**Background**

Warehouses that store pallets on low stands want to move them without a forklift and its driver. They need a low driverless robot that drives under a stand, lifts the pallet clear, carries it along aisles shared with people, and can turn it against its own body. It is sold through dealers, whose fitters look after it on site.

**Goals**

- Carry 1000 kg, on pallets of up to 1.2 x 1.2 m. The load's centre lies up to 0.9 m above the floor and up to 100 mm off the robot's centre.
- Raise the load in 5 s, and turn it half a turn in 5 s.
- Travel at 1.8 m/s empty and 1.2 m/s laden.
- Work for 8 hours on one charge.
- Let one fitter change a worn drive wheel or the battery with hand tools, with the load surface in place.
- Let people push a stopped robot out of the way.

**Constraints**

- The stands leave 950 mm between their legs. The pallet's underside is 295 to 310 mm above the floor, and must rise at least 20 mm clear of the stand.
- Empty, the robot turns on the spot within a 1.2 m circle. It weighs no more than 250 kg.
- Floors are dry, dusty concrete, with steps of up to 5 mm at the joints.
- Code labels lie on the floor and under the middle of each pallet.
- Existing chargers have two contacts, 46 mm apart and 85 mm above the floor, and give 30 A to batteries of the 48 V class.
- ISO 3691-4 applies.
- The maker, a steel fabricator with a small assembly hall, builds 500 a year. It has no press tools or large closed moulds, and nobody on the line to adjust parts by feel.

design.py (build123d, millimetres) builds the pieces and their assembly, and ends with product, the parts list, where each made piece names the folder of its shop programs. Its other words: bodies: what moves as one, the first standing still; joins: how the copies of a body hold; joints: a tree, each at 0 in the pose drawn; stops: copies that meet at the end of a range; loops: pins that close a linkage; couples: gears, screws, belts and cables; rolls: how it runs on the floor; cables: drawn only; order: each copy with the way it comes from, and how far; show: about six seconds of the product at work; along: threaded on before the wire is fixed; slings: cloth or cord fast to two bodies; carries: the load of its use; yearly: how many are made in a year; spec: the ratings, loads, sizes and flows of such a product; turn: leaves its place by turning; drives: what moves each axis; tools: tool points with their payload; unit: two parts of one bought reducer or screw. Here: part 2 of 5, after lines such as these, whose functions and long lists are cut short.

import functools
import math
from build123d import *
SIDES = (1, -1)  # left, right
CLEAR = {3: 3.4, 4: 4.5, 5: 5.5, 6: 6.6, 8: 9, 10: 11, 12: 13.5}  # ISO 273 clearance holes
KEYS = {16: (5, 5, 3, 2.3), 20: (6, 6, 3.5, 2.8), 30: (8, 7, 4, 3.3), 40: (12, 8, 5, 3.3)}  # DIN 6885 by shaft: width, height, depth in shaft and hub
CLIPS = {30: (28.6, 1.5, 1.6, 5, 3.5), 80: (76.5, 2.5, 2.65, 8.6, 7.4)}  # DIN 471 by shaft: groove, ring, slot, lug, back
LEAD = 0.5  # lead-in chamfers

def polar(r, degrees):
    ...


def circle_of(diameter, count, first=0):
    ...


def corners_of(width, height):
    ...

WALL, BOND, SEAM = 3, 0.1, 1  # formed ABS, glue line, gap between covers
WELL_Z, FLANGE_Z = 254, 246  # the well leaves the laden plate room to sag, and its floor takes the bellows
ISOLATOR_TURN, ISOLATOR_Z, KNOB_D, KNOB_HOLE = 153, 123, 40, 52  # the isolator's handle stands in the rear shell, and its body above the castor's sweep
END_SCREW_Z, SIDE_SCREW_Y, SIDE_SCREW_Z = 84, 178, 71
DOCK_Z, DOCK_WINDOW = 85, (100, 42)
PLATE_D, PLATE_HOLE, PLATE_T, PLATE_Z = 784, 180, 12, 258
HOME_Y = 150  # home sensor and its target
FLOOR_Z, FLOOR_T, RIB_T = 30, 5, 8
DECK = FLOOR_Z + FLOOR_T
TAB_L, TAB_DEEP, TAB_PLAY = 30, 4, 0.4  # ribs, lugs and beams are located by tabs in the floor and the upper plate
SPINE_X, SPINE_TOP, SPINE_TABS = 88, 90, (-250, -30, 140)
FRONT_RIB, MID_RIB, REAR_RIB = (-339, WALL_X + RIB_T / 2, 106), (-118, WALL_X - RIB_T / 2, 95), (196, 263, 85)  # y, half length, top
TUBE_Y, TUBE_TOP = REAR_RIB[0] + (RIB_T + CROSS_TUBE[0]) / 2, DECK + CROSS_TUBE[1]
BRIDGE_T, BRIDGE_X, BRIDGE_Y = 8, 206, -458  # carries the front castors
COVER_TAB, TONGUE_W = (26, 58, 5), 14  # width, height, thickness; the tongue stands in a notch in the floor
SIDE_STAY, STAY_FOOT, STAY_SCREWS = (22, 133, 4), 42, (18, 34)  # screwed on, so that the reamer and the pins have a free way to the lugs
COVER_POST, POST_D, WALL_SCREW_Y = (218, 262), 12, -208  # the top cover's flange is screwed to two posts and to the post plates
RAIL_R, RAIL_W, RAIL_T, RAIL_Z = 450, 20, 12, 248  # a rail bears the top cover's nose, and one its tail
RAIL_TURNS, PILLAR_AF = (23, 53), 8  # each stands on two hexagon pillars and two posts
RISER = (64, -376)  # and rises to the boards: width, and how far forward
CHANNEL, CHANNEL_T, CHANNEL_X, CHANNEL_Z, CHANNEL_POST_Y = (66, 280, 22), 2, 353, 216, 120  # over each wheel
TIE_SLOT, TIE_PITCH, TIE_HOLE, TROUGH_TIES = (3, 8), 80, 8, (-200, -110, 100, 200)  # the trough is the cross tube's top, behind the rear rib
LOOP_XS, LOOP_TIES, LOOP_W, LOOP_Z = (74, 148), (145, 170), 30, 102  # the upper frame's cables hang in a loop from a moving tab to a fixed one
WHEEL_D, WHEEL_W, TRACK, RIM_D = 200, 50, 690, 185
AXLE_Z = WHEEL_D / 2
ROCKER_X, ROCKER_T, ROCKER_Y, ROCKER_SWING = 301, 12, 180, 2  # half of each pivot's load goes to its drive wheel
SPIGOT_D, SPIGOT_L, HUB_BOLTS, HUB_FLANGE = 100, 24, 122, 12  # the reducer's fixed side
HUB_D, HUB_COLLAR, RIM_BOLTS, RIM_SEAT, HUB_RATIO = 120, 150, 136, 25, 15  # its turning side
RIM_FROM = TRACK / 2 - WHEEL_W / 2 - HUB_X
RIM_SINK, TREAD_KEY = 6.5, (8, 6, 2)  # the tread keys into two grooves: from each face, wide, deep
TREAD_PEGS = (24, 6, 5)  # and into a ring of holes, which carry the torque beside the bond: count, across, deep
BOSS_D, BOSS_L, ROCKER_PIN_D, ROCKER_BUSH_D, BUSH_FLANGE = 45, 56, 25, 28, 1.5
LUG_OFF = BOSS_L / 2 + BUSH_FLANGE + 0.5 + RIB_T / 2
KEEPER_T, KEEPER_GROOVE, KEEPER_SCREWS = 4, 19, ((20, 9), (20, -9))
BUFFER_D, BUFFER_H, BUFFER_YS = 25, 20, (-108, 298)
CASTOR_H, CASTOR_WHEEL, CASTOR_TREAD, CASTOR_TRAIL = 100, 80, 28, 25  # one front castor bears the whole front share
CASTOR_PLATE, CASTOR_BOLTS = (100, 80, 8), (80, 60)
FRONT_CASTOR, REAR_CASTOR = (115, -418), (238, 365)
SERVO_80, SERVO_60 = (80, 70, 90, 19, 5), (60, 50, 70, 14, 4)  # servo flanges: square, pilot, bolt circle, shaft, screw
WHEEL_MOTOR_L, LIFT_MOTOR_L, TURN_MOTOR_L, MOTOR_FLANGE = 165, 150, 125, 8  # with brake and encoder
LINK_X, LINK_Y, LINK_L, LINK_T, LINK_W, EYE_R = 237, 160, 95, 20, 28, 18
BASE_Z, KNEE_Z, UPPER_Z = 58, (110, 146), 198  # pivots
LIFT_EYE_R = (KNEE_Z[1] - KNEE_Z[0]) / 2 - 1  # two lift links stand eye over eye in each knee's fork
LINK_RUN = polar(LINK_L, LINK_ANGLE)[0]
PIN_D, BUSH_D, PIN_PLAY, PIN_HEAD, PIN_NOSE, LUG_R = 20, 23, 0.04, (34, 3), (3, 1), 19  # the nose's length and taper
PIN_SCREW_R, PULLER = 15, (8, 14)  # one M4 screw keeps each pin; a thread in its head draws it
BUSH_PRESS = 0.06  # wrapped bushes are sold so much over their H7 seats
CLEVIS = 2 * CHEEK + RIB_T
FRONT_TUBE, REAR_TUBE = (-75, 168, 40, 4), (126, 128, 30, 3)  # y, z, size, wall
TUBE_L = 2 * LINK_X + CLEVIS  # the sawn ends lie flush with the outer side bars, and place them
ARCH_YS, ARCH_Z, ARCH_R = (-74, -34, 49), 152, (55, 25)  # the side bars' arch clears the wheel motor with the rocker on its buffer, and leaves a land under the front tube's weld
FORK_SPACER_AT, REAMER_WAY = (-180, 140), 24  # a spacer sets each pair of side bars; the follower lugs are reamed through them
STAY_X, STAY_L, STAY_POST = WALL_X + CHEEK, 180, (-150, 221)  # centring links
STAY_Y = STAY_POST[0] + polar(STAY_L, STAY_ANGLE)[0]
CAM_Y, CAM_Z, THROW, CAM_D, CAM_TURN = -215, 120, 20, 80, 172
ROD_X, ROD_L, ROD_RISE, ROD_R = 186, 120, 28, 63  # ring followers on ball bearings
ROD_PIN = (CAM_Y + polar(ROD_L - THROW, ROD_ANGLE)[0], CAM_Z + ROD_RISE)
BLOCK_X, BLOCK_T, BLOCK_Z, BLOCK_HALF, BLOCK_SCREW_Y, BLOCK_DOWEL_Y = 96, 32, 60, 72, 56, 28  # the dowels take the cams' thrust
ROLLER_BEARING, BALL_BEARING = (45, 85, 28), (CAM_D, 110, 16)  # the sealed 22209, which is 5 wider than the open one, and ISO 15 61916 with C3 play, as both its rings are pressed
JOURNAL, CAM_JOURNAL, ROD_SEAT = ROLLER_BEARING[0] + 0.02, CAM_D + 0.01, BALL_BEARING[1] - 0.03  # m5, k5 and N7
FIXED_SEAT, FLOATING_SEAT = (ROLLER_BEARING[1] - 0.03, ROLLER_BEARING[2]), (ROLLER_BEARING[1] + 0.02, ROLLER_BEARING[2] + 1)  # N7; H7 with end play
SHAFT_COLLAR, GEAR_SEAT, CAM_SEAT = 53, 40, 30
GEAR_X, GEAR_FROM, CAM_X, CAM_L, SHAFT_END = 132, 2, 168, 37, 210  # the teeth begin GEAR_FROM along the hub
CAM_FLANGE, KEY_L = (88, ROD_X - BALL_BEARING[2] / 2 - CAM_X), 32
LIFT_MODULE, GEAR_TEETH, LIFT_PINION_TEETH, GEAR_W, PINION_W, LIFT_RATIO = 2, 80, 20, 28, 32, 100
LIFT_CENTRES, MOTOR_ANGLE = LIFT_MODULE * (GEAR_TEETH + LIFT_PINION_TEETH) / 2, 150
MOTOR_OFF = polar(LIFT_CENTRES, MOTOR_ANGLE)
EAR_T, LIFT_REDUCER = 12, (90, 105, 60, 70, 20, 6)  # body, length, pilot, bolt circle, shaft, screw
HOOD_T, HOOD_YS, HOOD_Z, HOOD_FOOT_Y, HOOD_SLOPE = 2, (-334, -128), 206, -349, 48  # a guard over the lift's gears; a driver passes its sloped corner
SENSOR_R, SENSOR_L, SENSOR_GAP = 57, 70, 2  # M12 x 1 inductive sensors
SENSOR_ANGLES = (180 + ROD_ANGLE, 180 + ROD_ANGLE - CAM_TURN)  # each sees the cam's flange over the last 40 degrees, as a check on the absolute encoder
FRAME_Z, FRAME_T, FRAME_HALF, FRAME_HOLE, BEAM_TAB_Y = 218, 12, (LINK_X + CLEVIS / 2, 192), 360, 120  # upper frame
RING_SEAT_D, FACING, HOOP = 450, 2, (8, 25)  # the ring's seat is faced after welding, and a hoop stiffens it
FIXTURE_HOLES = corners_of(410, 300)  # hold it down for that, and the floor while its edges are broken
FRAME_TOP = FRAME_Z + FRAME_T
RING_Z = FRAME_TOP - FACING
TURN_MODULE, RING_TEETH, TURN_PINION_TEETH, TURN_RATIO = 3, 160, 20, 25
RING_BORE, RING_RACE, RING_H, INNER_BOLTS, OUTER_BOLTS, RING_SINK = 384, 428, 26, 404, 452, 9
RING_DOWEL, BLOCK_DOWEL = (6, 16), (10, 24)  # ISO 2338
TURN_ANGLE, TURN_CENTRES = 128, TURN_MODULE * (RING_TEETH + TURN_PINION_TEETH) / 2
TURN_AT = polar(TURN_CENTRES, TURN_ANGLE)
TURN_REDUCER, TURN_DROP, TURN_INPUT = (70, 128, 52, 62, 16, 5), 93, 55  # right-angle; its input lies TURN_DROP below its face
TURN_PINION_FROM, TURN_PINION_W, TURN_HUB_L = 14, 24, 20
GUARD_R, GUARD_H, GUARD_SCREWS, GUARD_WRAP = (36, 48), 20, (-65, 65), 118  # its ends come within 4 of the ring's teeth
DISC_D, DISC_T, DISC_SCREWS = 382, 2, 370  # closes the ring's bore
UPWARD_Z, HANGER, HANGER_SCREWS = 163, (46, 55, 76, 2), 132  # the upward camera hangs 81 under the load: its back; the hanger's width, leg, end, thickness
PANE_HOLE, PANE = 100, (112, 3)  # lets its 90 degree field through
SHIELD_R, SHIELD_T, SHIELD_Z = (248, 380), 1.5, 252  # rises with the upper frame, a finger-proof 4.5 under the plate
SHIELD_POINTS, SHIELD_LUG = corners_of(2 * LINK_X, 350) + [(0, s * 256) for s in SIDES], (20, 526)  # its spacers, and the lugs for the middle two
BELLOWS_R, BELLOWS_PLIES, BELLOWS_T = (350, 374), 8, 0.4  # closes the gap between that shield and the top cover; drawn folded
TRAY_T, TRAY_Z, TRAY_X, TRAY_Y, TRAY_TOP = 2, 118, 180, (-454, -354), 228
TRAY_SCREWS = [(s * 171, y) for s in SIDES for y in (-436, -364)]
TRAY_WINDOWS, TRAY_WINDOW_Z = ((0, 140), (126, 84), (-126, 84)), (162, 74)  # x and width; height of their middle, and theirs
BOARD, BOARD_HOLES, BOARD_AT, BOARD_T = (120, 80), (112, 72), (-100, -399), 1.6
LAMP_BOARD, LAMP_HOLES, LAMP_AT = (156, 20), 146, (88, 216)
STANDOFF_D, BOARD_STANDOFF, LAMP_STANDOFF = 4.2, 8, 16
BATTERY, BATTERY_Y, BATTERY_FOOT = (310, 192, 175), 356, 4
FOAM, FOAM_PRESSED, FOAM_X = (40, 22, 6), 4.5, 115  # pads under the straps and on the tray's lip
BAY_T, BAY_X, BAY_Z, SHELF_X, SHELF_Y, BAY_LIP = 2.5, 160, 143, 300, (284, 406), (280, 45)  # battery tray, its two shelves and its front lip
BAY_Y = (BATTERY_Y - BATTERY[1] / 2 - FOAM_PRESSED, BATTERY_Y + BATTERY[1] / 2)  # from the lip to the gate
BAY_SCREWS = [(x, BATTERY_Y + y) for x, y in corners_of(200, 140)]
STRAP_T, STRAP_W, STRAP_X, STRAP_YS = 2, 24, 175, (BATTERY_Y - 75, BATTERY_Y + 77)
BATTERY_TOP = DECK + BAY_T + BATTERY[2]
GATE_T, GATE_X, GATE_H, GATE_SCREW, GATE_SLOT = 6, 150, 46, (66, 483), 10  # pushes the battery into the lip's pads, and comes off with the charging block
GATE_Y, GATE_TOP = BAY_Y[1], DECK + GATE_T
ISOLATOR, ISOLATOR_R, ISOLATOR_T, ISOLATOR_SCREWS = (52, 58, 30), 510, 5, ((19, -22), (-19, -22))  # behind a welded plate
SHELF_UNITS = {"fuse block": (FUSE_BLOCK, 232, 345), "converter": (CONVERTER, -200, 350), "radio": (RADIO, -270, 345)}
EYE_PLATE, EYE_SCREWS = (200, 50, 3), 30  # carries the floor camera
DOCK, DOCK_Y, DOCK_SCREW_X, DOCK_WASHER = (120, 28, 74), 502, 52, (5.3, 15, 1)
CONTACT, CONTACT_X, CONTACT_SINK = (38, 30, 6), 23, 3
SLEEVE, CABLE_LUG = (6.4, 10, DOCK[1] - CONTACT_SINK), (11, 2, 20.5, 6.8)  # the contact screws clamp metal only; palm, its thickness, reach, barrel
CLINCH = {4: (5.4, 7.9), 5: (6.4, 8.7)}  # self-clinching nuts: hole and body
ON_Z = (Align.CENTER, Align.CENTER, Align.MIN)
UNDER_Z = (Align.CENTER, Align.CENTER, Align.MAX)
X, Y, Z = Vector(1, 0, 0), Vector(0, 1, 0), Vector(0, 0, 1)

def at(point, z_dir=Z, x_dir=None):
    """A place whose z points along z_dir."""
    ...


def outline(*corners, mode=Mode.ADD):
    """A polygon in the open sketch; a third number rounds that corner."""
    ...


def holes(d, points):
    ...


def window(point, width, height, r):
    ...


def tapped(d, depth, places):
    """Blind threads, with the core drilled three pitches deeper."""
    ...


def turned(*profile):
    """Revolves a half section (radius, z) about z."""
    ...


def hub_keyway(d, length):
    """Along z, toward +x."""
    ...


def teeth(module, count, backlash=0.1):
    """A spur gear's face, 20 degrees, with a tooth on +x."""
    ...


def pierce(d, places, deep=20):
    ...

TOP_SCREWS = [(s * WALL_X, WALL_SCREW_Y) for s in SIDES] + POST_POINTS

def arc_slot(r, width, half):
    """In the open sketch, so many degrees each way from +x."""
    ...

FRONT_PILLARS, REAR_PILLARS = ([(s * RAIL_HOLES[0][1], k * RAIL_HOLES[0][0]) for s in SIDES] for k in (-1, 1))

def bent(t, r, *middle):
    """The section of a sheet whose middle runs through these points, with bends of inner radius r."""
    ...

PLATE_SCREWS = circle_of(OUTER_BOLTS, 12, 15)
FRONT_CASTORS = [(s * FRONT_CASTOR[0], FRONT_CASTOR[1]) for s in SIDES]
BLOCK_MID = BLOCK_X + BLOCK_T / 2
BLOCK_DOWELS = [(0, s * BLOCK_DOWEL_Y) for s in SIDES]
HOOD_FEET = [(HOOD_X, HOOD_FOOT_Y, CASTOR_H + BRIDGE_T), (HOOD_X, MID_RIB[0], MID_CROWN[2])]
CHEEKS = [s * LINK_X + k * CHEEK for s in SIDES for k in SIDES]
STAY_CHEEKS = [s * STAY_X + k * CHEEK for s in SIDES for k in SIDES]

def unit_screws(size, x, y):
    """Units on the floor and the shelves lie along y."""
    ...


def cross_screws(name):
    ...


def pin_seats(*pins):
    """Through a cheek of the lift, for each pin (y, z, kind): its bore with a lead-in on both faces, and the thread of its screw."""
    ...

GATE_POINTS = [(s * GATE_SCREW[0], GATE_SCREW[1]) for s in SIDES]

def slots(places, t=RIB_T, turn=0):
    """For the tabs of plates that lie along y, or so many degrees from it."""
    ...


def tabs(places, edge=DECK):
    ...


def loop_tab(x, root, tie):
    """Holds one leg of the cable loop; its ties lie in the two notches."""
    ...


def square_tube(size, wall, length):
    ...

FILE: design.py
def make_castor_bridge():
    x, z, rear = BRIDGE_X - BRIDGE_T / 2, CASTOR_H + BRIDGE_T / 2, FRONT_RIB[0] - RIB_T / 2
    with BuildPart() as bridge:
        with BuildSketch(Plane.XZ.offset(-rear)):
            add(bent(BRIDGE_T, 12, (-x, DECK), (-x, z), (x, z), (x, DECK)))
        extrude(amount=rear - BRIDGE_Y)
        with BuildSketch(Plane.XY.offset(z)):
            with Locations(*FRONT_CASTORS), Locations(*corners_of(*CASTOR_BOLTS)):
                Circle(8 / 2)
            with Locations(*TRAY_SCREWS, HOOD_FEET[0][:2]):
                Circle(4 / 2)
            with Locations(*FRONT_PILLARS):
                Circle(5 / 2)
            with Locations((0, rear)):
                RectangleRounded(RISER[0], 2 * (rear - RISER[1]), 8)
        extrude(amount=BRIDGE_T, both=True, mode=Mode.SUBTRACT)
    return bridge.part


def make_bridge_web():
    with BuildPart() as web:
        with BuildSketch(Plane.YZ):
            outline((BRIDGE_Y, DECK), (BRIDGE_Y + 80, DECK), (BRIDGE_Y + 80, CASTOR_H), (BRIDGE_Y, CASTOR_H))
        extrude(amount=RIB_T / 2, both=True)
    return web.part


def make_bearing_pad():
    """z = 0 is its top, under the camshaft."""
    with BuildPart() as seat:
        with BuildSketch():
            RectangleRounded(2 * (BLOCK_MID - SPINE_X - RIB_T / 2), 2 * BLOCK_HALF + 6, 2)
        extrude(amount=DECK - BLOCK_Z)
        with Locations(*(at((0, s * BLOCK_SCREW_Y, DECK - BLOCK_Z), -Z) for s in SIDES)):
            CounterBoreHole(CLEAR[12] / 2, 10, 8)
        with Locations(*BLOCK_DOWELS):
            Hole(BLOCK_DOWEL[0] / 2)
    return seat.part


def make_cover_tab():
    """Stands on the floor's edge; z = 0 is the face that a cover lies on."""
    width, height, t = COVER_TAB
    with BuildPart() as tab:
        with BuildSketch():
            outline((-width / 2, DECK), (width / 2, DECK), (width / 2, DECK + height, 5), (-width / 2, DECK + height, 5))
            with Locations((0, DECK)):
                Rectangle(TONGUE_W, 2 * TAB_DEEP)
            holes(5, [(0, END_SCREW_Z)])
        extrude(amount=-t)
    return tab.part


def make_side_stay():
    """An angle on the floor's edge; z = 0 is the face that the side panel lies on."""
    width, height, t = SIDE_STAY
    with BuildPart() as stay:
        with BuildSketch(Plane.YZ):
            add(bent(t, t, (DECK + height, -t / 2), (DECK + t / 2, -t / 2), (DECK + t / 2, -STAY_FOOT)))
        extrude(amount=width / 2, both=True)
        pierce(5, [(0, SIDE_SCREW_Z, 0)], 2 * t)
        pierce(CLEAR[5], [at((0, DECK, -inset), Y) for inset in STAY_SCREWS], 2 * t)
    return stay.part


def make_isolator_plate():
    """z = 0 is its outer face; the isolator drops into the notch."""
    with BuildPart() as plate:
        with BuildSketch():
            side = [(18, DECK), (18, ISOLATOR_Z - 55, 10), (ISOLATOR[0] / 2 + 2, ISOLATOR_Z - 35, 10), (ISOLATOR[0] / 2 + 2, ISOLATOR_Z - 4, 3)]
            outline(*side, *((-c[0], *c[1:]) for c in side[::-1]))
            with Locations((0, DECK)):
                Rectangle(TONGUE_W, 2 * TAB_DEEP)
            holes(KNOB_D + 2, [(0, ISOLATOR_Z)])
            holes(CLEAR[5], [(x, ISOLATOR_Z + y) for x, y in ISOLATOR_SCREWS])
        extrude(amount=-ISOLATOR_T)
    return plate.part


def post(top):
    """Stands in its hole in the floor, flush with the underside."""
    with BuildPart() as bar:
        Cylinder(POST_D / 2, top - FLOOR_Z, align=ON_Z)
        tapped(5, 12, [(0, 0, top - FLOOR_Z)])
    return bar.part


def make_cover_post():
    return post(FLANGE_Z - WALL)


def make_channel_post():
    return post(CHANNEL_Z)


def make_rail_post():
    return post(RAIL_Z)


def make_cable_channel():
    """Carries the loom over a drive wheel, and keeps it off the tyre."""
    x, z = (CHANNEL[0] - CHANNEL_T) / 2, CHANNEL_T / 2
    with BuildPart() as channel:
        with BuildSketch(Plane.XZ):
            add(bent(CHANNEL_T, 2, (-x, CHANNEL[2]), (-x, z), (x, z), (x, CHANNEL[2])))
        extrude(amount=CHANNEL[1] / 2, both=True)
        with BuildSketch():
            with GridLocations(0, 2 * CHANNEL_POST_Y, 1, 2):
                Circle(CLEAR[5] / 2)
            with GridLocations(CHANNEL[0] / 3, TIE_PITCH, 3, 3):
                SlotOverall(*TIE_SLOT[::-1], rotation=90)
        extrude(amount=CHANNEL_T, mode=Mode.SUBTRACT)
    return channel.part


# ---------------------------------------------------------------- rockers and wheels

HUB_SCREWS, RIM_SCREWS = circle_of(HUB_BOLTS, 6), circle_of(RIM_BOLTS, 8)
SEAT_T, GUSSET_H, GUSSET_Y, ARM_END = 10, 20, 12, (REAR_CASTOR[1] + 20, CASTOR_WHEEL, 130)  # y, underside, top
HEEL_YS = (BUFFER_YS[1] + 22, REAR_CASTOR[1] - 20)  # the castor twists the tail, so it is solid and rises gently from the heel
PEG_PLACES = [at((*polar(RIM_D / 2, k * 360 / TREAD_PEGS[0]), WHEEL_W / 2), (*polar(1, k * 360 / TREAD_PEGS[0]), 0), Z) for k in range(TREAD_PEGS[0])]


def make_rocker_arm():
    """In the robot's y and z. Its underside meets a buffer at each end of the swing."""
    swing = math.radians(ROCKER_SWING)
    nose, heel = (AXLE_Z - (AXLE_Z - DECK - BUFFER_H - (abs(y - ROCKER_Y) + BUFFER_D / 2) * math.tan(swing)) * math.cos(swing) for y in BUFFER_YS)
    with BuildPart() as arm:
        with BuildSketch(Plane.YZ):
            outline((BUFFER_YS[0] - 13, nose, 3), (-88, nose, 15), (-46, 34, 25), (46, 34, 25), (90, 62, 25), (ROCKER_Y + 4, 62, 15), (TUBE_Y - 25, TUBE_TOP + 5, 15),
                    (BUFFER_YS[1] - 32, TUBE_TOP + 5, 15), (BUFFER_YS[1] - 16, heel, 10), (HEEL_YS[0], heel, 15), (HEEL_YS[1], ARM_END[1], 20), (*ARM_END[:2], 6), (*ARM_END[::2], 3),
                    (BUFFER_YS[1], ARM_END[2], 80), (44, 168, 40), (-44, 168, 30), (BUFFER_YS[0] - 13, 92, 8))
            holes(SPIGOT_D, [(0, AXLE_Z)])
            holes(CLEAR[8], [(y, AXLE_Z + z) for y, z in HUB_SCREWS])
            holes(BOSS_D + 0.3, [(ROCKER_Y, AXLE_Z)])
            window((106, AXLE_Z + 10), 56, 44, 20)
        extrude(amount=ROCKER_T / 2, both=True)
    return arm.part


def make_rocker_boss():
    bore, r, half = ROCKER_BUSH_D / 2, BOSS_D / 2, BOSS_L / 2
    with BuildPart() as boss:
        turned((bore + 1, -half), (r - LEAD, -half), (r, LEAD - half), (r, half - LEAD), (r - LEAD, half), (bore + 1, half), (bore, half - 1), (bore, 1 - half))
    return boss.part


def make_castor_seat():
    """About the castor's axis; +x runs to the rocker."""
    with BuildPart() as seat:
        with BuildSketch():
            reach, back, half = ROCKER_X - ROCKER_T / 2 - REAR_CASTOR[0], -CASTOR_PLATE[0] / 2, CASTOR_PLATE[1] / 2
            outline((reach, -half, 3), (reach, half, 3), (back, half, 8), (back, -half, 8))
            holes(8, corners_of(*CASTOR_BOLTS))
        extrude(amount=SEAT_T)
    return seat.part


def make_seat_gusset():
    reach = ROCKER_X - ROCKER_T / 2 - REAR_CASTOR[0]
    with BuildPart() as gusset:
        with BuildSketch(Plane.XZ):
            outline((-25, 0), (reach - 5, 0), (reach, 5), (reach, GUSSET_H), (reach - 15, GUSSET_H), (-25, 6))
        extrude(amount=RIB_T / 2, both=True)
    return gusset.part


def make_rocker_pin():
    """z = 0 is the outer lug's face; the keeper lies in the groove."""
    r, groove, tip = (ROCKER_PIN_D - PIN_PLAY) / 2, KEEPER_GROOVE / 2, -2 * LUG_OFF - RIB_T - 1
    with BuildPart() as pin:
        turned((0, tip), (r - 1, tip), (r, tip + 1), (r, 0), (groove, 0), (groove, KEEPER_T + 0.2), (r, KEEPER_T + 0.2), (r, 9.5), (r - LEAD, 10), (0, 10))
    return pin.part


def make_keeper():
    with BuildPart() as keeper:
        with BuildSketch():
            outline((KEEPER_GROOVE / 2 + 0.3, -18, 3), (30, -18, 3), (30, 18, 3), (KEEPER_GROOVE / 2 + 0.3, 18, 3))
            holes(CLEAR[6], KEEPER_SCREWS)
        extrude(amount=KEEPER_T)
    return keeper.part


def rim_face():
    """Radius and z, from the inner face to the outer."""
    r, (edge, wide, deep) = RIM_D / 2, TREAD_KEY
    half = [(r, 0), (r, edge), (r - deep, edge), (r - deep, edge + wide), (r, edge + wide)]
    return half + [(r, WHEEL_W - z) for r, z in half[::-1]]


def make_wheel_rim():
    """z = 0 is its inner face."""
    bore, recess, seat = HUB_D / 2, HUB_COLLAR / 2 + 0.5, RIM_SEAT - RIM_FROM
    with BuildPart() as rim:
        turned((recess, 0), *rim_face(), (bore + 1, WHEEL_W), (bore, WHEEL_W - 1), (bore, seat + LEAD), (bore + LEAD, seat), (recess, seat))
        with Locations(*((x, y, WHEEL_W) for x, y in RIM_SCREWS)):
            CounterBoreHole(CLEAR[6] / 2, 11 / 2, RIM_SINK)
        pierce(TREAD_PEGS[1], PEG_PLACES, TREAD_PEGS[2])
    return rim.part


def make_tread():
    with BuildPart() as tread:
        with BuildSketch(Plane.XZ):
            outline((WHEEL_D / 2, 0, 3), (WHEEL_D / 2, WHEEL_W, 3), *rim_face()[::-1])
        revolve(axis=Axis.Z)
        with Locations(*(place * Pos(0, 0, -TREAD_PEGS[2]) for place in PEG_PLACES)):
            Cylinder(TREAD_PEGS[1] / 2, TREAD_PEGS[2] + 1, align=ON_Z)
    return tread.part


# ---------------------------------------------------------------- lift

def eyes(*centres, sides=SIDES):
    """Bush seats through a link, with a lead-in on each side that a bush goes in from."""
    with Locations(*(at((s * LINK_T / 2, y, 0), s * X) for y in centres for s in sides)):
        CounterSinkHole(BUSH_D / 2, BUSH_D / 2 + LEAD, counter_sink_angle=90)


def link(length, eye):
    with BuildPart() as bar:
        with BuildSketch(Plane.YZ) as shape:
            with Locations((0, 0), (length, 0)):
                Circle(eye)
            Rectangle(length, LINK_W, align=(Align.MIN, Align.CENTER))
            fillet([v for v in shape.vertices() if abs(abs(v.Y) - LINK_W / 2) < 0.01], 12)
        extrude(amount=LINK_T / 2, both=True)
        eyes(0, length)
    return bar.part


def make_lift_link():
    return link(LINK_L, LIFT_EYE_R)


def make_centring_link():
    return link(STAY_L, EYE_R)


def make_cam_follower():
    """A ring round the cam's bearing, and a rod to the middle frame."""
    with BuildPart() as rod:
        with BuildSketch(Plane.YZ) as shape:
            Circle(ROD_R)
            with Locations((ROD_L, 0)):
                Circle(EYE_R)
            Rectangle(ROD_L, LINK_W, align=(Align.MIN, Align.CENTER))
            fillet([v for v in shape.vertices() if abs(abs(v.Y) - LINK_W / 2) < 0.01], 25)
        extrude(amount=LINK_T / 2, both=True)
        with Locations(at((LINK_T / 2, 0, 0), X)):
            CounterBoreHole(ROD_SEAT / 2 - 3, ROD_SEAT / 2, (LINK_T + BALL_BEARING[2]) / 2)
            Cone(ROD_SEAT / 2, ROD_SEAT / 2 + LEAD, LEAD, align=UNDER_Z, mode=Mode.SUBTRACT)
        eyes(ROD_L, sides=[1])
    return rod.part


def make_link_pin():
    """Slides in by hand. z = 0 is under the head, whose notch on +x takes the screw."""
    r, (head, high), (nose, taper) = (PIN_D - PIN_PLAY) / 2, PIN_HEAD, PIN_NOSE
    with BuildPart() as pin:
        turned((0, -CLEVIS - nose), (r - taper, -CLEVIS - nose), (r, -CLEVIS), (r, -2), (r - 0.4, -2), (r - 0.4, 0), (head / 2, 0), (head / 2, high - LEAD), (head / 2 - LEAD, high), (0, high))
        tapped(*PULLER, [(0, 0, high)])
        with BuildSketch():
            SlotCenterPoint((head / 2, 0), (PIN_SCREW_R, 0), CLEAR[4])
        extrude(amount=high, mode=Mode.SUBTRACT)
    return pin.part


def make_side_bar():
    """One of the middle frame's four plates, in the robot's y and z; it arches over the wheel motor."""
    front, rear = -LINK_Y - LINK_RUN, LINK_Y - LINK_RUN
    low, high, rest = KNEE_Z[0] - LUG_R, KNEE_Z[1] + LUG_R, MID_RIB[2] + BUFFER_H
    end = REAR_TUBE[0] + REAR_TUBE[2] / 2 + 10
    with BuildPart() as bar:
        with BuildSketch(Plane.YZ):
            outline((front - LUG_R, low, LUG_R - 1), (front + 22, low, 15), (front + 55, rest, 20),
                    (ARCH_YS[0], rest, 15), (ARCH_YS[1], ARCH_Z, ARCH_R[0]), (ARCH_YS[2], ARCH_Z, ARCH_R[1]), (rear - LUG_R, low, 16), (rear + 24, low, 15),
                    (end, REAR_TUBE[1] - 25, 8), (end, REAR_TUBE[1] + 25, 8), (72, 196, 30), (-104, 196, 12), (-140, high, 25), (front - LUG_R, high, LUG_R - 1))
            for y, z, size, wall in (FRONT_TUBE, REAR_TUBE):
                window((y, z), size + TAB_PLAY, size + TAB_PLAY, 2 * wall)
            holes(REAMER_WAY, [ROD_PIN])
        extrude(amount=RIB_T / 2, both=True)
        pin_seats(*((y, z, "knee") for y in (front, rear) for z in KNEE_Z))
    return bar.part


def make_front_tube():
    return square_tube(*FRONT_TUBE[2:], TUBE_L)


def make_rear_tube():
    return square_tube(*REAR_TUBE[2:], TUBE_L)


def make_follower_lug():
    """Slid on the front tube."""
    (y, z), (ty, tz, size, wall) = ROD_PIN, FRONT_TUBE
    half = size / 2 + 8
    with BuildPart() as lug:
        with BuildSketch(Plane.YZ):
            outline((y - LUG_R, z - LUG_R, LUG_R - 1), (y + 22, z - LUG_R, 20), (ty + half, tz - half + 2, 8), (ty + half, tz + half, 10), (ty - half, tz + half, 10), (y - LUG_R, z + 10, 20))
            window((ty, tz), size + TAB_PLAY, size + TAB_PLAY, 2 * wall)
        extrude(amount=RIB_T / 2, both=True)
        pin_seats((*ROD_PIN, "rod"))
    return lug.part


INNER_SCREWS, RING_DOWELS = circle_of(INNER_BOLTS, 12, 15), circle_of(INNER_BOLTS, 2)
TURN_SCREWS = [(TURN_AT[0] + x, TURN_AT[1] + y) for x, y in circle_of(TURN_REDUCER[3], 4, 45)]
GUARD_HOLES = [polar(sum(GUARD_R) / 2, a) for a in GUARD_SCREWS]
GUARD = Location((*TURN_AT, FRAME_TOP), (0, 0, TURN_ANGLE))
STAY_LUG = (-18, 62)  # from its pin


def make_upper_plate():
    """The ring's dowel holes are jigged from the reducer's pilot, which fixes the backlash."""
    with BuildPart() as plate:
        with BuildSketch() as shape:
            RectangleRounded(2 * FRAME_HALF[0], 2 * FRAME_HALF[1], 8)
            Circle(RING_RACE / 2 + 6)
            with Locations(TURN_AT):
                Circle(GUARD_R[1] + 2)
            with Locations((0, STAY_Y + sum(STAY_LUG) / 2)):
                RectangleRounded(2 * STAY_X + CLEVIS, STAY_LUG[1] - STAY_LUG[0], 4)
            RectangleRounded(*SHIELD_LUG, 8)
            slots([(x, s * BEAM_TAB_Y) for x in CHEEKS for s in SIDES] + [(x, STAY_Y + sum(STAY_LUG) / 2) for x in STAY_CHEEKS], RIB_T + TAB_PLAY / 2)  # wider, for the laser in this thickness
            holes(FRAME_HOLE, [(0, 0)])
            holes(TURN_REDUCER[2], [TURN_AT])
            holes(RING_DOWEL[0], RING_DOWELS)
            holes(CLEAR[8], FIXTURE_HOLES)
            holes(8, INNER_SCREWS)
            holes(4, circle_of(DISC_SCREWS, 4) + SHIELD_POINTS + [tuple((GUARD * Pos(p)).position)[:2] for p in GUARD_HOLES])
        extrude(amount=FRAME_T)
        with Locations((0, 0, FRAME_T)):
            Hole(RING_SEAT_D / 2, FACING)
        with Locations(*((x, y, FRAME_T) for x, y in TURN_SCREWS)):
            CounterSinkHole(CLEAR[5] / 2, 1.12 * 5, counter_sink_angle=90)
    return plate.part


def make_seat_hoop():
    """Flat bar, rolled; it is welded into the upper plate's bore. z = 0 is its top."""
    r = (FRAME_HOLE - TAB_PLAY) / 2
    with BuildPart() as hoop:
        turned((r, 0), (r - HOOP[0], 0), (r - HOOP[0], -HOOP[1]), (r, -HOOP[1]))
    return hoop.part


def make_loop_tab():
    with BuildPart() as tab:
        with BuildSketch(Plane.XZ):
            loop_tab(0, FRAME_Z, LOOP_TIES[0])
        extrude(amount=RIB_T / 2, both=True)
    return tab.part


def make_upper_beam():
    """z = 0 is the line of its two pins."""
    half = [(LINK_Y - 45, 2, 15), (LINK_Y - LUG_R + 4, -LUG_R, 15), (LINK_Y + LUG_R, -LUG_R, LUG_R - 2), (LINK_Y + LUG_R + 6, FRAME_Z - UPPER_Z)]
    with BuildPart() as beam:
        with BuildSketch(Plane.YZ):
            outline(*half, *((-c[0], *c[1:]) for c in half[::-1]))
            tabs([s * BEAM_TAB_Y for s in SIDES], FRAME_Z - UPPER_Z)
        extrude(amount=RIB_T / 2, both=True)
        pin_seats((-LINK_Y, 0, "front upper"), (LINK_Y, 0, "rear upper"))
    return beam.part


def make_centring_lug():
    top = FRAME_Z - UPPER_Z
    with BuildPart() as lug:
        with BuildSketch(Plane.YZ):
            outline((STAY_LUG[0], top), (STAY_LUG[0], -EYE_R, EYE_R - 1), (14, -EYE_R, 20), (STAY_LUG[1], top - 8), (STAY_LUG[1], top))
            tabs([sum(STAY_LUG) / 2], top)
        extrude(amount=RIB_T / 2, both=True)
        pin_seats((0, 0, "stay"))
    return lug.part


CAM_CLIP_X, BEARING_CLIP = CAM_X + CAM_L + 0.1, CAM_FLANGE[1] + BALL_BEARING[2] + 0.1
KEY_SEATS = ((-(GEAR_X + CAM_X) / 2, GEAR_SEAT), *((s * (CAM_X + CAM_L / 2), CAM_SEAT) for s in SIDES))


def make_camshaft():
    """Along z, with its keyways toward +x; the gear sits at -z."""
    collar, journal, gear, cam = SHAFT_COLLAR / 2, JOURNAL / 2, GEAR_SEAT / 2 - 0.01, CAM_SEAT / 2 - 0.01
    groove, _, slot, _, _ = CLIPS[CAM_SEAT]
    half = [(collar, BLOCK_X), (journal, BLOCK_X), (journal, GEAR_X - LEAD), (journal - LEAD, GEAR_X), (gear, GEAR_X), (gear, CAM_X - LEAD), (gear - LEAD, CAM_X), (cam, CAM_X), (cam, CAM_CLIP_X),
            (groove / 2, CAM_CLIP_X), (groove / 2, CAM_CLIP_X + slot), (cam, CAM_CLIP_X + slot), (cam, SHAFT_END - 1), (cam - 1, SHAFT_END), (0, SHAFT_END)]
    with BuildPart() as shaft:
        turned(*half, *((r, -z) for r, z in half[::-1]))
        for z, d in KEY_SEATS:
            with BuildSketch(Plane(at((d / 2 - KEYS[d][2], 0, z), X, Z))):
                SlotOverall(KEY_L, KEYS[d][0])
            extrude(amount=10, mode=Mode.SUBTRACT)
    return shaft.part

def make_cam():
    """z = 0 is its inner face; the lobe points to +x."""
    r, (flange, high), (groove, _, slot, _, _), clip = CAM_JOURNAL / 2, CAM_FLANGE, CLIPS[CAM_D], BEARING_CLIP
    with BuildPart() as cam:
        with Locations((THROW, 0)):
            add(Solid.revolve(Face(Wire.make_polygon([(x, 0, z) for x, z in ((0, 0), (flange / 2, 0), (flange / 2, high), (r, high), (r, clip), (groove / 2, clip), (groove / 2, clip + slot),
                                                                             (r, clip + slot), (r, CAM_L - 1), (r - 1, CAM_L), (0, CAM_L))])), 360, Axis.Z))
        with Locations(at((0, 0, 0), -Z)):
            CounterSinkHole(CAM_SEAT / 2, CAM_SEAT / 2 + LEAD, counter_sink_angle=90)
        hub_keyway(CAM_SEAT, CAM_L)
    return cam.part


def make_lift_gear():
    length = CAM_X - GEAR_X
    with BuildPart() as gear:
        extrude(teeth(LIFT_MODULE, GEAR_TEETH).moved(Pos(0, 0, GEAR_FROM)), GEAR_W, dir=Z)
        Cylinder(30, length, align=ON_Z)
        with PolarLocations(51, 6, 30):
            Hole(24 / 2)
        with Locations(at((0, 0, 0), -Z)):
            CounterSinkHole(GEAR_SEAT / 2, GEAR_SEAT / 2 + LEAD, counter_sink_angle=90)
        hub_keyway(GEAR_SEAT, length)
    return gear.part


def make_lift_pinion():
    with BuildPart() as pinion:
        extrude(teeth(LIFT_MODULE, LIFT_PINION_TEETH), PINION_W, dir=Z)
        with Locations(at((0, 0, 0), -Z)):
            CounterSinkHole(LIFT_REDUCER[4] / 2, LIFT_REDUCER[4] / 2 + LEAD, counter_sink_angle=90)
        hub_keyway(LIFT_REDUCER[4], PINION_W)
    return pinion.part


def block_seats(inward, seat, deep):
    """Bearing seat from the inner face, and the screws and dowels in the foot. The block lies about x = 0."""
    with Locations(at((inward * BLOCK_T / 2, 0, 0), inward * X)):
        CounterBoreHole(seat / 2 - 4, seat / 2, deep)
        Cone(seat / 2, seat / 2 + LEAD, LEAD, align=UNDER_Z, mode=Mode.SUBTRACT)
    tapped(12, 26, [at((0, s * BLOCK_SCREW_Y, BLOCK_Z - CAM_Z), -Z) for s in SIDES])
    with Locations(*(at((*p, BLOCK_Z - CAM_Z), -Z) for p in BLOCK_DOWELS)):
        Hole(BLOCK_DOWEL[0] / 2, BLOCK_DOWEL[1] / 2 + 1)


def make_sensor_block():
    foot = BLOCK_Z - CAM_Z
    with BuildPart() as block:
        with BuildSketch(Plane.YZ):
            outline((-BLOCK_HALF, foot), (BLOCK_HALF, foot), (BLOCK_HALF, 42, 12), (24, 54, 30), (-30, 54, 25), (-BLOCK_HALF, -15, 15))
            holes(12, [polar(SENSOR_R, a) for a in SENSOR_ANGLES])
        extrude(amount=BLOCK_T / 2, both=True)
        block_seats(-1, *FLOATING_SEAT)
    return block.part


REDUCER_SCREWS = circle_of(LIFT_REDUCER[3], 4, MOTOR_ANGLE + 45)


def make_motor_block():
    foot, (y, z), r = BLOCK_Z - CAM_Z, MOTOR_OFF, LIFT_REDUCER[0] / 2
    with BuildPart() as block:
        with BuildSketch(Plane.YZ):
            outline((-BLOCK_HALF, foot), (BLOCK_HALF, foot), (BLOCK_HALF, -10, 30), (36, 52, 40), (y + 6, z + r + 6, 40), (y - r - 12, z + r - 6, 36), (y - r - 2, z - 30, 30), (-BLOCK_HALF, -22, 15))
            holes(LIFT_REDUCER[2], [MOTOR_OFF])
            holes(CLEAR[6], [(y + a, z + b) for a, b in REDUCER_SCREWS])
        extrude(amount=BLOCK_T / 2, both=True)
        with Locations(at((BLOCK_T / 2, y, z), X)):
            Hole(r + 1, BLOCK_T - EAR_T)
        block_seats(1, *FIXED_SEAT)
    return block.part


def make_gear_guard():
    """Arches over the lift's gears, from the castor bridge to the middle rib."""
    (front_y, front_z), (rear_y, rear_z) = ((y, z + HOOD_T / 2) for _, y, z in HOOD_FEET)
    with BuildPart() as guard:
        with BuildSketch(Plane.YZ):
            add(bent(HOOD_T, 2, (front_y - 8, front_z), (HOOD_YS[0], front_z), (HOOD_YS[0], HOOD_Z), (HOOD_YS[1] - HOOD_SLOPE, HOOD_Z), (HOOD_YS[1], HOOD_Z - HOOD_SLOPE),
                     (HOOD_YS[1], rear_z), (rear_y + 8, rear_z)))
        extrude(amount=GEAR_W / 2, both=True)
        pierce(CLEAR[4], [(0, front_y, front_z), (0, rear_y, rear_z)])
    return guard.part


# ---------------------------------------------------------------- turntable

def make_turn_pinion():
    with BuildPart() as pinion:
        extrude(teeth(TURN_MODULE, TURN_PINION_TEETH, 0.15), TURN_PINION_W, dir=Z)
        with Locations((0, 0, TURN_PINION_W)):
            CounterBoreHole(TURN_REDUCER[4] / 2, 13, TURN_PINION_W - TURN_HUB_L)
        Cone(TURN_REDUCER[4] / 2 + LEAD, TURN_REDUCER[4] / 2, LEAD, align=ON_Z, mode=Mode.SUBTRACT)
        hub_keyway(TURN_REDUCER[4], TURN_HUB_L)
    return pinion.part


def make_pinion_guard():
    with BuildPart() as guard:
        with BuildSketch():
            arc_slot(sum(GUARD_R) / 2, GUARD_R[1] - GUARD_R[0], GUARD_WRAP)
            holes(CLEAR[4], GUARD_HOLES)
        extrude(amount=GUARD_H)
    return guard.part


def make_camera_disc():
    with BuildPart() as disc:
        with BuildSketch():
            Circle(DISC_D / 2)
            holes(CLEAR[4], circle_of(DISC_SCREWS, 4) + circle_of(HANGER_SCREWS, 2))
            holes(12.5, [(0, HOME_Y)])
            holes(PANE_HOLE, [(0, 0)])
        extrude(amount=DISC_T)
    return disc.part


def make_camera_pane():
    with BuildPart() as pane:
        Cylinder(PANE[0] / 2, PANE[1], align=ON_Z)
    return pane.part


def make_camera_hanger():
    """A stirrup under the camera disc."""
    width, leg, end, t = HANGER
    low, high = UPWARD_Z - t / 2, RING_Z - t / 2
    with BuildPart() as hanger:
        with BuildSketch(Plane.XZ):
            add(bent(t, t, (-end, high), (-leg, high), (-leg, low), (leg, low), (leg, high), (end, high)))
        extrude(amount=width / 2, both=True)
        pierce(CLEAR[4], [(x, y, low) for x, y in circle_of(EYE_SCREWS, 2)], t)
        pierce(CLINCH[4][0], [(x, y, high) for x, y in circle_of(HANGER_SCREWS, 2)], t)
    return hanger.part


def make_lift_shield():
    """Covers the ring gear and the linkage, and carries the bellows. A driver reaches the top cover's screws through it."""
    with BuildPart() as shield:
        with BuildSketch():
            Circle(SHIELD_R[1])
            holes(2 * SHIELD_R[0], [(0, 0)])
            holes(2 * GUARD_R[1], [TURN_AT])
            holes(CLEAR[4], SHIELD_POINTS)
            holes(11, TOP_SCREWS)
        extrude(amount=SHIELD_T)
    return shield.part


# ---------------------------------------------------------------- trays, brackets and boards

BOARD_POINTS = [(BOARD_AT[0] + x, BOARD_AT[1] + y) for x, y in corners_of(*BOARD_HOLES)]
LAMP_POINTS = [(s * LAMP_AT[0] + k * LAMP_HOLES / 2, LAMP_AT[1]) for s in SIDES for k in SIDES]
STRAP_POINTS = [(s * STRAP_X, y) for y in STRAP_YS for s in SIDES]
SHELF_POINTS = [p for unit in SHELF_UNITS.values() for p in unit_screws(*unit)]


def make_electronics_tray():
    y, z = TRAY_Y[0] + TRAY_T / 2, TRAY_Z + TRAY_T / 2
    with BuildPart() as tray:
        with BuildSketch(Plane.YZ):
            add(bent(TRAY_T, 2, (TRAY_Y[1], z), (y, z), (y, TRAY_TOP)))
        extrude(amount=TRAY_X, both=True)
        with BuildSketch(Plane.XY.offset(z)):
            with Locations(*TRAY_SCREWS):
                Circle(CLEAR[4] / 2)
            with Locations(*BOARD_POINTS):
                Circle(STANDOFF_D / 2)
            with Locations(*cross_screws("safety controller")):
                Circle(CLINCH[4][0] / 2)
            with Locations(*((math.copysign(TRAY_X, x), y) for x, y in FRONT_PILLARS)):
                RectangleRounded(22, 14, 4)
            with Locations((0, TRAY_Y[1])):
                RectangleRounded(RISER[0], 2 * (TRAY_Y[1] - RISER[1]), 8)
        extrude(amount=TRAY_T, both=True, mode=Mode.SUBTRACT)
        with BuildSketch(Plane.XZ.offset(-y)):
            for x, width in TRAY_WINDOWS:
                with Locations((x, TRAY_WINDOW_Z[0])):
                    RectangleRounded(width, TRAY_WINDOW_Z[1], 6)
            with Locations(*LAMP_POINTS):
                Circle(STANDOFF_D / 2)
        extrude(amount=TRAY_T, both=True, mode=Mode.SUBTRACT)
    return tray.part


def make_battery_tray():
    x, low, high = BAY_X - BAY_T / 2, DECK + BAY_T / 2, BAY_Z - BAY_T / 2
    with BuildPart() as tray:
        with BuildSketch(Plane.XZ.offset(-BAY_Y[1])):
            add(bent(BAY_T, 2.5, (-SHELF_X, high), (-x, high), (-x, low), (x, low), (x, high), (SHELF_X, high)))
        extrude(amount=BAY_Y[1] - BAY_Y[0] - BAY_T)
        with BuildSketch(Plane.XY.offset(DECK)):
            half = [(STRAP_X + 10, BAY_Y[0] + BAY_T, 4), (STRAP_X + 10, SHELF_Y[0], 4), (SHELF_X, SHELF_Y[0], 8), (SHELF_X, SHELF_Y[1], 8), (STRAP_X + 10, SHELF_Y[1], 4), (STRAP_X + 10, BAY_Y[1], 4)]
            outline(*half, *((-c[0], *c[1:]) for c in half[::-1]))
            holes(CLEAR[5], BAY_SCREWS)
            window((0, BATTERY_Y), 150, 140, 20)
            holes(CLINCH[5][0], STRAP_POINTS + REAR_PILLARS)
            holes(CLINCH[4][0], SHELF_POINTS)
        extrude(amount=BAY_Z, mode=Mode.INTERSECT)
        with BuildSketch(Plane.YZ):
            add(bent(BAY_T, 2.5, (BAY_Y[0] + 2 * BAY_T, low), (BAY_Y[0] - BAY_T / 2, low), (BAY_Y[0] - BAY_T / 2, DECK + BAY_LIP[1])))
        extrude(amount=BAY_LIP[0] / 2, both=True)
    return tray.part


def make_battery_strap():
    x, low, high = BAY_X - STRAP_T / 2, BAY_Z + STRAP_T / 2, BATTERY_TOP + FOAM_PRESSED + STRAP_T / 2
    with BuildPart() as strap:
        with BuildSketch(Plane.XZ):
            add(bent(STRAP_T, 2, (-STRAP_X - 10, low), (-x, low), (-x, high), (x, high), (x, low), (STRAP_X + 10, low)))
        extrude(amount=STRAP_W / 2, both=True)
        with Locations(*((s * STRAP_X, 0, low) for s in SIDES)):
            Hole(CLEAR[5] / 2)
    return strap.part


def make_battery_gate():
    """An angle behind the battery. It is pushed home in its slots, and carries the charging block and its contactor."""
    y, z, end = GATE_Y + GATE_T / 2, DECK + GATE_T / 2, DOCK_Y + DOCK[1] / 2
    with BuildPart() as gate:
        with BuildSketch(Plane.YZ):
            add(bent(GATE_T, GATE_T, (end, z), (y, z), (y, DECK + GATE_H)))
        extrude(amount=GATE_X, both=True)
        with BuildSketch(Plane.XY.offset(DECK)):
            half = [(GATE_X, GATE_Y), (GATE_X, end - 20, 5), (DOCK[0] / 2 + 5, end)]
            outline(*half, *((-c[0], *c[1:]) for c in half[::-1]))
            with Locations(*GATE_POINTS):
                SlotOverall(GATE_SLOT, CLEAR[6], rotation=90, mode=Mode.SUBTRACT)
            holes(5, [(s * DOCK_SCREW_X, DOCK_Y) for s in SIDES])
            holes(4, cross_screws("charge contactor"))
        extrude(amount=GATE_H, mode=Mode.INTERSECT)
    return gate.part


def make_battery_pad():
    """Sponge rubber, drawn free; z = 0 is its glued face."""
    with BuildPart() as foam:
        with BuildSketch():
            RectangleRounded(*FOAM[:2], 3)
        extrude(amount=FOAM[2])
    return foam.part


def make_camera_plate():
    with BuildPart() as plate:
        with BuildSketch():
            RectangleRounded(*EYE_PLATE[:2], 8)
            holes(CLEAR[5], circle_of(2 * SPINE_X, 2))
            holes(CLEAR[4], circle_of(EYE_SCREWS, 2))
        extrude(amount=EYE_PLATE[2])
    return plate.part


def make_charging_block():
    """z = 0 is its foot; the contacts face +y."""
    with BuildPart() as block:
        Box(*DOCK, align=ON_Z)
        with BuildSketch(Plane(at((0, DOCK[1] / 2, DOCK_Z - GATE_TOP), Y))):
            with GridLocations(2 * CONTACT_X, 0, 2, 1):
                RectangleRounded(CONTACT[0] + 0.6, CONTACT[1] + 0.6, 4.3)
        extrude(amount=-CONTACT_SINK, mode=Mode.SUBTRACT)
        with Locations(*(at((s * CONTACT_X, 0, DOCK_Z - GATE_TOP), Y) for s in SIDES)):
            Hole(SLEEVE[1] / 2 + 0.1)
        with GridLocations(2 * DOCK_SCREW_X, 0, 2, 1):
            Hole(CLEAR[5] / 2)
    return block.part


def make_charging_contact():
    """z = 0 is its face."""
    with BuildPart() as contact:
        with BuildSketch():
            RectangleRounded(*CONTACT[:2], 4)
        extrude(amount=-CONTACT[2])
        CounterSinkHole(CLEAR[6] / 2, 1.12 * 6, counter_sink_angle=90)
    return contact.part


def bare_board(size, points):
    with BuildPart() as board:
        with BuildSketch():
            RectangleRounded(*size, 3)
            holes(3.2, points)
        extrude(amount=BOARD_T)
    return board.part


def make_control_board():
    return bare_board(BOARD, corners_of(*BOARD_HOLES))


def make_lamp_board():
    return bare_board(LAMP_BOARD, circle_of(LAMP_HOLES, 2))


# ---------------------------------------------------------------- standard parts

def socket(across, top, deep):
    extrude(Face(Wire.make_polygon([(x, y, top) for x, y in circle_of(across / math.cos(math.pi / 6), 6)])), deep, dir=-Z, mode=Mode.SUBTRACT)


@functools.cache
def make_cap_screw(d, length):
    """ISO 4762."""
    head, key = {3: (5.5, 2.5), 4: (7, 3), 5: (8.5, 4), 6: (10, 5), 8: (13, 6), 10: (16, 8), 12: (18, 10)}[d]
    with BuildPart() as screw:
        turned((0, -length), (d / 2 - 0.5, -length), (d / 2, 0.5 - length), (d / 2, 0), (head / 2, 0), (head / 2, 0.9 * d), (head / 2 - 0.1 * d, d), (0, d))
        socket(key, d, 0.55 * d)
    return screw.part


@functools.cache
def make_button_screw(d, length):
    """ISO 7380."""
    head, key = {3: (5.7, 2), 4: (7.6, 2.5), 5: (9.5, 3), 6: (10.5, 4)}[d]
    with BuildPart() as screw:
        with BuildSketch(Plane.XZ):
            with BuildLine():
                Polyline((0.4 * d, 0.55 * d), (0, 0.55 * d), (0, -length), (d / 2 - 0.4, -length), (d / 2, 0.4 - length), (d / 2, 0), (head / 2, 0), (head / 2, 0.08 * d))
                RadiusArc((head / 2, 0.08 * d), (0.4 * d, 0.55 * d), -1.1 * d)
            make_face()
        revolve(axis=Axis.Z)
        socket(key, 0.55 * d, 0.33 * d)
    return screw.part


@functools.cache
def make_flat_screw(d, length):
    """ISO 10642."""
    with BuildPart() as screw:
        turned((0, -length), (d / 2 - 0.5, -length), (d / 2, 0.5 - length), (d / 2, -0.62 * d), (1.12 * d, 0), (0, 0))
        socket({5: 3, 6: 4, 8: 5}[d], 0, 0.4 * d)
    return screw.part


def make_nut(d, across, height):
    with BuildPart() as nut:
        with BuildSketch():
            RegularPolygon(across / 2, 6, major_radius=False)
            holes(d, [(0, 0)])
        extrude(amount=height)
    return nut.part


def make_clinch_nut(d):
    """z = 0 is the sheet's face."""
    hole, body = CLINCH[d]
    with BuildPart() as nut:
        turned((d / 2, -0.9), (hole / 2, -0.9), (hole / 2, 0), (body / 2, 0), (body / 2, 2), (d / 2, 2))
    return nut.part


def make_cable_lug():
    """Its cable leaves along +x."""
    palm, t, reach, barrel = CABLE_LUG
    with BuildPart() as lug:
        with BuildSketch():
            outline((-palm / 2, -palm / 2, palm / 2 - 0.5), (palm + 2, -palm / 2, 4), (palm + 2, palm / 2, 4), (-palm / 2, palm / 2, palm / 2 - 0.5))
            holes(6.4, [(0, 0)])
        extrude(amount=t)
        with Locations(at((reach, 0, barrel / 2 + 0.1), X)):
            Cylinder(barrel / 2, 11, align=UNDER_Z)
            Hole(4.8 / 2, 7)
    return lug.part


def make_ring(bore, outside, height):
    """Washers, spacers, clinch standoffs, plain bushes and bearing rings."""
    with BuildPart() as ring:
        turned((bore / 2, 0), (outside / 2, 0), (outside / 2, height), (bore / 2, height))
    return ring.part


def make_bearing_ring(size, outer):
    """Of a sealed bearing; rollers or balls and seals count with the inner ring."""
    bore, outside, width = size
    race = [((bore + share * (outside - bore)) / 2 + 0.05 * outer, z) for share, z in ((0.65, 0), (0.75, width / 4), (0.75, 3 * width / 4), (0.65, width))]
    edge = (outside if outer else bore) / 2
    with BuildPart() as ring:
        turned((edge, width), (edge, 0), *race)
        fillet(ring.edges().filter_by(GeomType.CIRCLE).filter_by(lambda e: abs(e.radius - edge) < 0.01), 1)
    return ring.part


def make_flanged_bush(bore, outside, length, flange):
    """z = 0 is under its flange."""
    r = (outside + BUSH_PRESS) / 2
    with BuildPart() as bush:
        turned((bore / 2, -length), (r - 0.2, -length), (r, 0.6 - length), (r, 0), (flange / 2, 0), (flange / 2, BUSH_FLANGE), (bore / 2, BUSH_FLANGE))
    return bush.part


def make_pillar(length):
    """A hexagon spacer with an M5 stud below and an M5 thread on top; z = 0 is its foot."""
    with BuildPart() as pillar:
        with BuildSketch():
            RegularPolygon(PILLAR_AF / 2, 6, major_radius=False)
        extrude(amount=length)
        Cylinder(5 / 2, 8, align=UNDER_Z)
        with Locations((0, 0, length)):
            Hole(5 / 2, 12)
    return pillar.part


def make_circlip(d):
    groove, t, _, lug, back = CLIPS[d]
    with BuildPart() as clip:
        with BuildSketch():
            with Locations((0, 0.2 * back)):
                Circle(groove / 2 + 0.8 * back)
            with Locations((0, -0.3 * groove)):
                Rectangle(2.7 * lug, groove, align=(Align.CENTER, Align.MAX))
            Circle(groove / 2 + lug, mode=Mode.INTERSECT)
            Circle(groove / 2, mode=Mode.SUBTRACT)
            Rectangle(0.9 * lug, groove, align=(Align.CENTER, Align.MAX), mode=Mode.SUBTRACT)
            holes(0.4 * lug, [(s * 0.9 * lug, -math.sqrt((groove / 2 + lug / 2) ** 2 - (0.9 * lug) ** 2)) for s in SIDES])
        extrude(amount=t)
    return clip.part


def make_key(d):
    with BuildPart() as key:
        with BuildSketch():
            SlotOverall(KEY_L, KEYS[d][0])
        extrude(amount=KEYS[d][1])
    return key.part


def make_dowel(d, length):
    with BuildPart() as dowel:
        Cylinder(d / 2, length, align=ON_Z)
        chamfer(dowel.edges().filter_by(GeomType.CIRCLE), d / 10)
    return dowel.part


def make_buffer(stud):
    with BuildPart() as buffer:
        Cylinder(BUFFER_D / 2, BUFFER_H, align=ON_Z)
        fillet(buffer.edges().group_by(Axis.Z)[-1], 1)
        Cylinder(stud / 2, 6, align=UNDER_Z)
    return buffer.part


def make_bellows():
    """Flat rings of coated fabric, joined at their inner and outer edges in turn; the first and the last are its cuffs."""
    pitch = (SHIELD_Z - FLANGE_Z - BELLOWS_T) / (BELLOWS_PLIES - 1)
    with BuildPart() as bellows:
        with BuildSketch(Plane.XZ):
            with Locations(*((BELLOWS_R[0], k * pitch) for k in range(BELLOWS_PLIES))):
                Rectangle(BELLOWS_R[1] - BELLOWS_R[0], BELLOWS_T, align=Align.MIN)
            with Locations(*((BELLOWS_R[0] if k % 2 else BELLOWS_R[1] - 1, k * pitch) for k in range(BELLOWS_PLIES - 1))):
                Rectangle(1, pitch + BELLOWS_T, align=Align.MIN)
        revolve(axis=Axis.Z)
    return bellows.part


# ---------------------------------------------------------------- bought drive parts

def make_servo(flange, length):
    """z = 0 is its flange's face; brake and encoder lie at the far end, the two sockets on +y."""
    size, pilot, bolts, shaft, screw = flange
    with BuildPart() as motor:
        with BuildSketch():
            RectangleRounded(size, size, 8)
            holes(CLEAR[screw], circle_of(bolts, 4, 45))
        extrude(amount=-MOTOR_FLANGE)
        with BuildSketch(Plane.XY.offset(-MOTOR_FLANGE)):
            Rectangle(size, size)
            with Locations(*corners_of(size, size)):
                RectangleRounded(2 * (size / 2 - bolts / 8 ** 0.5 + screw + 1), 2 * (size / 2 - bolts / 8 ** 0.5 + screw + 1), screw + 1, mode=Mode.SUBTRACT)
        extrude(amount=MOTOR_FLANGE + 24 - length)
        with Locations((0, 0, -length)):
            Cylinder(size / 2 - 4, 24, align=ON_Z)
        fillet(motor.edges().group_by(Axis.Z)[0], 4)
        for z, width in ((46, 26), (13, 18)):
            with Locations((0, size / 2 + 2, z - length)):
                Box(width, 24, width)
        Cylinder(pilot / 2, 3, align=ON_Z)
        Cylinder(shaft / 2 + 0.05, 60, mode=Mode.SUBTRACT)
    return motor.part


def make_servo_shaft(flange):
    d = flange[3]
    with BuildPart() as shaft:
        turned((0, -29.9), (d / 2, -29.9), (d / 2, 29), (d / 2 - 1, 30), (0, 30))
        with Locations((d / 2, 0, 19)):
            Box(4, 5, 18)  # its key
    return shaft.part


def make_reducer_input(flange, length):
    """The coupling and sun of a reducer; z = 0 is the motor's face."""
    with BuildPart() as sun:
        turned((flange[3] / 2, 5), (15, 5), (15, length), (0, length), (0, 31), (flange[3] / 2, 31))
        with Locations((flange[3] / 2, 0, 17)):
            Box(4, 5, 24, mode=Mode.SUBTRACT)
    return sun.part


def motor_seat(flange, place, length):
    """Pilot, screws and the room of the input, behind a reducer's motor face; the place's z points into the reducer."""
    with Locations(place):
        Cylinder(flange[1] / 2, 3.5, align=ON_Z, mode=Mode.SUBTRACT)
        Cylinder(15.05, length + 0.1, align=ON_Z, mode=Mode.SUBTRACT)
        with Locations(*circle_of(flange[2], 4, 45)):
            Cylinder(flange[4] / 2, 12, align=ON_Z, mode=Mode.SUBTRACT)


HUB_INPUT = SPIGOT_L + 52


def make_hub_reducer():
    """z = 0 is the rocker's outer face."""
    with BuildPart() as housing:
        turned((0, -SPIGOT_L), (SPIGOT_D / 2 - 1, -SPIGOT_L), (SPIGOT_D / 2, 1 - SPIGOT_L), (SPIGOT_D / 2, 0), (68, 0), (68, HUB_FLANGE), (45, HUB_FLANGE), (45, 52), (0, 52))
        motor_seat(SERVO_80, Pos(0, 0, -SPIGOT_L), HUB_INPUT)
        with Locations(*HUB_SCREWS):
            Cylinder(8 / 2, HUB_FLANGE, align=ON_Z, mode=Mode.SUBTRACT)
    return housing.part


def make_hub_reducer_output():
    end = RIM_FROM + WHEEL_W + 1
    with BuildPart() as hub:
        turned((45.05, HUB_FLANGE + 0.3), (HUB_COLLAR / 2, HUB_FLANGE + 0.3), (HUB_COLLAR / 2, RIM_SEAT), (HUB_D / 2, RIM_SEAT), (HUB_D / 2, end - 3), (HUB_D / 2 - 1, end - 2),
               (50, end - 2), (48, end), (0, end), (0, 52.1), (45.05, 52.1))
        with Locations(*((x, y, RIM_SEAT) for x, y in RIM_SCREWS)):
            Hole(6 / 2, 12)
        with Locations((0, 0, end)), PolarLocations(26, 8):
            Hole(3.5, 3)  # the cover's sunk screws
    return hub.part


def planetary(size):
    """The output end of a round planetary reducer; z = 0 is its face."""
    body, length, pilot, bolts, shaft, screw = size
    Cylinder(pilot / 2, 3, align=ON_Z)
    Cylinder(shaft / 2 + 2.55, 120, mode=Mode.SUBTRACT)
    with Locations(*circle_of(bolts, 4, 45)):
        Cylinder(screw / 2, 12, align=UNDER_Z, mode=Mode.SUBTRACT)


LIFT_INPUT, TURN_INPUT_L = LIFT_REDUCER[1] - 60.1, TURN_INPUT - 11


def make_lift_reducer():
    body, length = LIFT_REDUCER[:2]
    with BuildPart() as housing:
        Cylinder(body / 2, length - 30, align=UNDER_Z)
        with BuildSketch(Plane.XY.offset(-length)):
            RectangleRounded(SERVO_80[0], SERVO_80[0], 8)
        extrude(amount=30)
        planetary(LIFT_REDUCER)
        motor_seat(SERVO_80, Pos(0, 0, -length), LIFT_INPUT)
    return housing.part


def make_turn_reducer():
    body, length = TURN_REDUCER[:2]
    with BuildPart() as housing:
        Cylinder(body / 2, length - body, align=UNDER_Z)
        with BuildSketch(Plane.XY.offset(-length)):
            RectangleRounded(body, body, 8)
        extrude(amount=body)
        with BuildSketch(Plane(at((TURN_INPUT, 0, -TURN_DROP), -X))):
            RectangleRounded(SERVO_60[0], SERVO_60[0], 6)
        extrude(amount=TURN_INPUT - body / 2 + 2)
        planetary(TURN_REDUCER)
        Cylinder(TURN_REDUCER[4] / 2 + 2.55, TURN_DROP + 10, align=UNDER_Z, mode=Mode.SUBTRACT)
        motor_seat(SERVO_60, at((TURN_INPUT, 0, -TURN_DROP), -X), TURN_INPUT_L)
    return housing.part


def make_reducer_output(size, inside, seat, length):
    """With its key on +x and a thread in its end."""
    d, (width, height, sunk, _) = size[4], KEYS[size[4]]
    with BuildPart() as shaft:
        turned((0, -inside), (d / 2 + 2.5, -inside), (d / 2 + 2.5, seat), (d / 2, seat), (d / 2, seat + length - 1), (d / 2 - LEAD, seat + length - LEAD), (0, seat + length - LEAD))
        with BuildSketch(Plane(at((d / 2 - sunk, 0, seat + length / 2 - LEAD), X, Z))):
            SlotOverall(length - 2, width)
        extrude(amount=height)
        with Locations((0, 0, seat + length)):
            Hole(size[5] / 2, 14)
    return shaft.part


def make_slewing_inner():
    with BuildPart() as ring:
        turned((RING_BORE / 2, 0), (RING_RACE / 2, 0), (RING_RACE / 2, RING_H / 2 - 2), (RING_RACE / 2 + 3, RING_H / 2 + 2), (RING_RACE / 2, RING_H / 2 + 6), (RING_RACE / 2, RING_H), (RING_BORE / 2, RING_H))
        with Locations(*((x, y, RING_H) for x, y in INNER_SCREWS)):
            CounterBoreHole(CLEAR[8] / 2, 7, RING_SINK)
        with Locations(*(at((*p, 0), -Z) for p in RING_DOWELS)):
            CounterSinkHole(RING_DOWEL[0] / 2, RING_DOWEL[0] / 2 + LEAD, RING_DOWEL[1] / 2 + 2, 90)
    return ring.part


def make_slewing_outer():
    top, r = PLATE_Z - RING_Z, RING_RACE / 2 + 0.05
    with BuildPart() as ring:
        extrude(teeth(TURN_MODULE, RING_TEETH, 0.15).moved(Pos(0, 0, top - RING_H)), RING_H, dir=Z)
        with BuildSketch(Plane.XZ):
            outline((0, 0), (r, 0), (r, RING_H / 2 - 2), (r + 3, RING_H / 2 + 2), (r, RING_H / 2 + 6), (r, top), (0, top))
        revolve(axis=Axis.Z, mode=Mode.SUBTRACT)
        with Locations(*((x, y, top) for x, y in PLATE_SCREWS)):
            Hole(8 / 2, 18)
    return ring.part


def make_castor_plate():
    """z = 0 is its top."""
    with BuildPart() as plate:
        with BuildSketch():
            RectangleRounded(*CASTOR_PLATE[:2], 10)
            holes(CLEAR[8], corners_of(*CASTOR_BOLTS))
        extrude(amount=-CASTOR_PLATE[2])
        Cylinder(32, 17, align=UNDER_Z)
    return plate.part
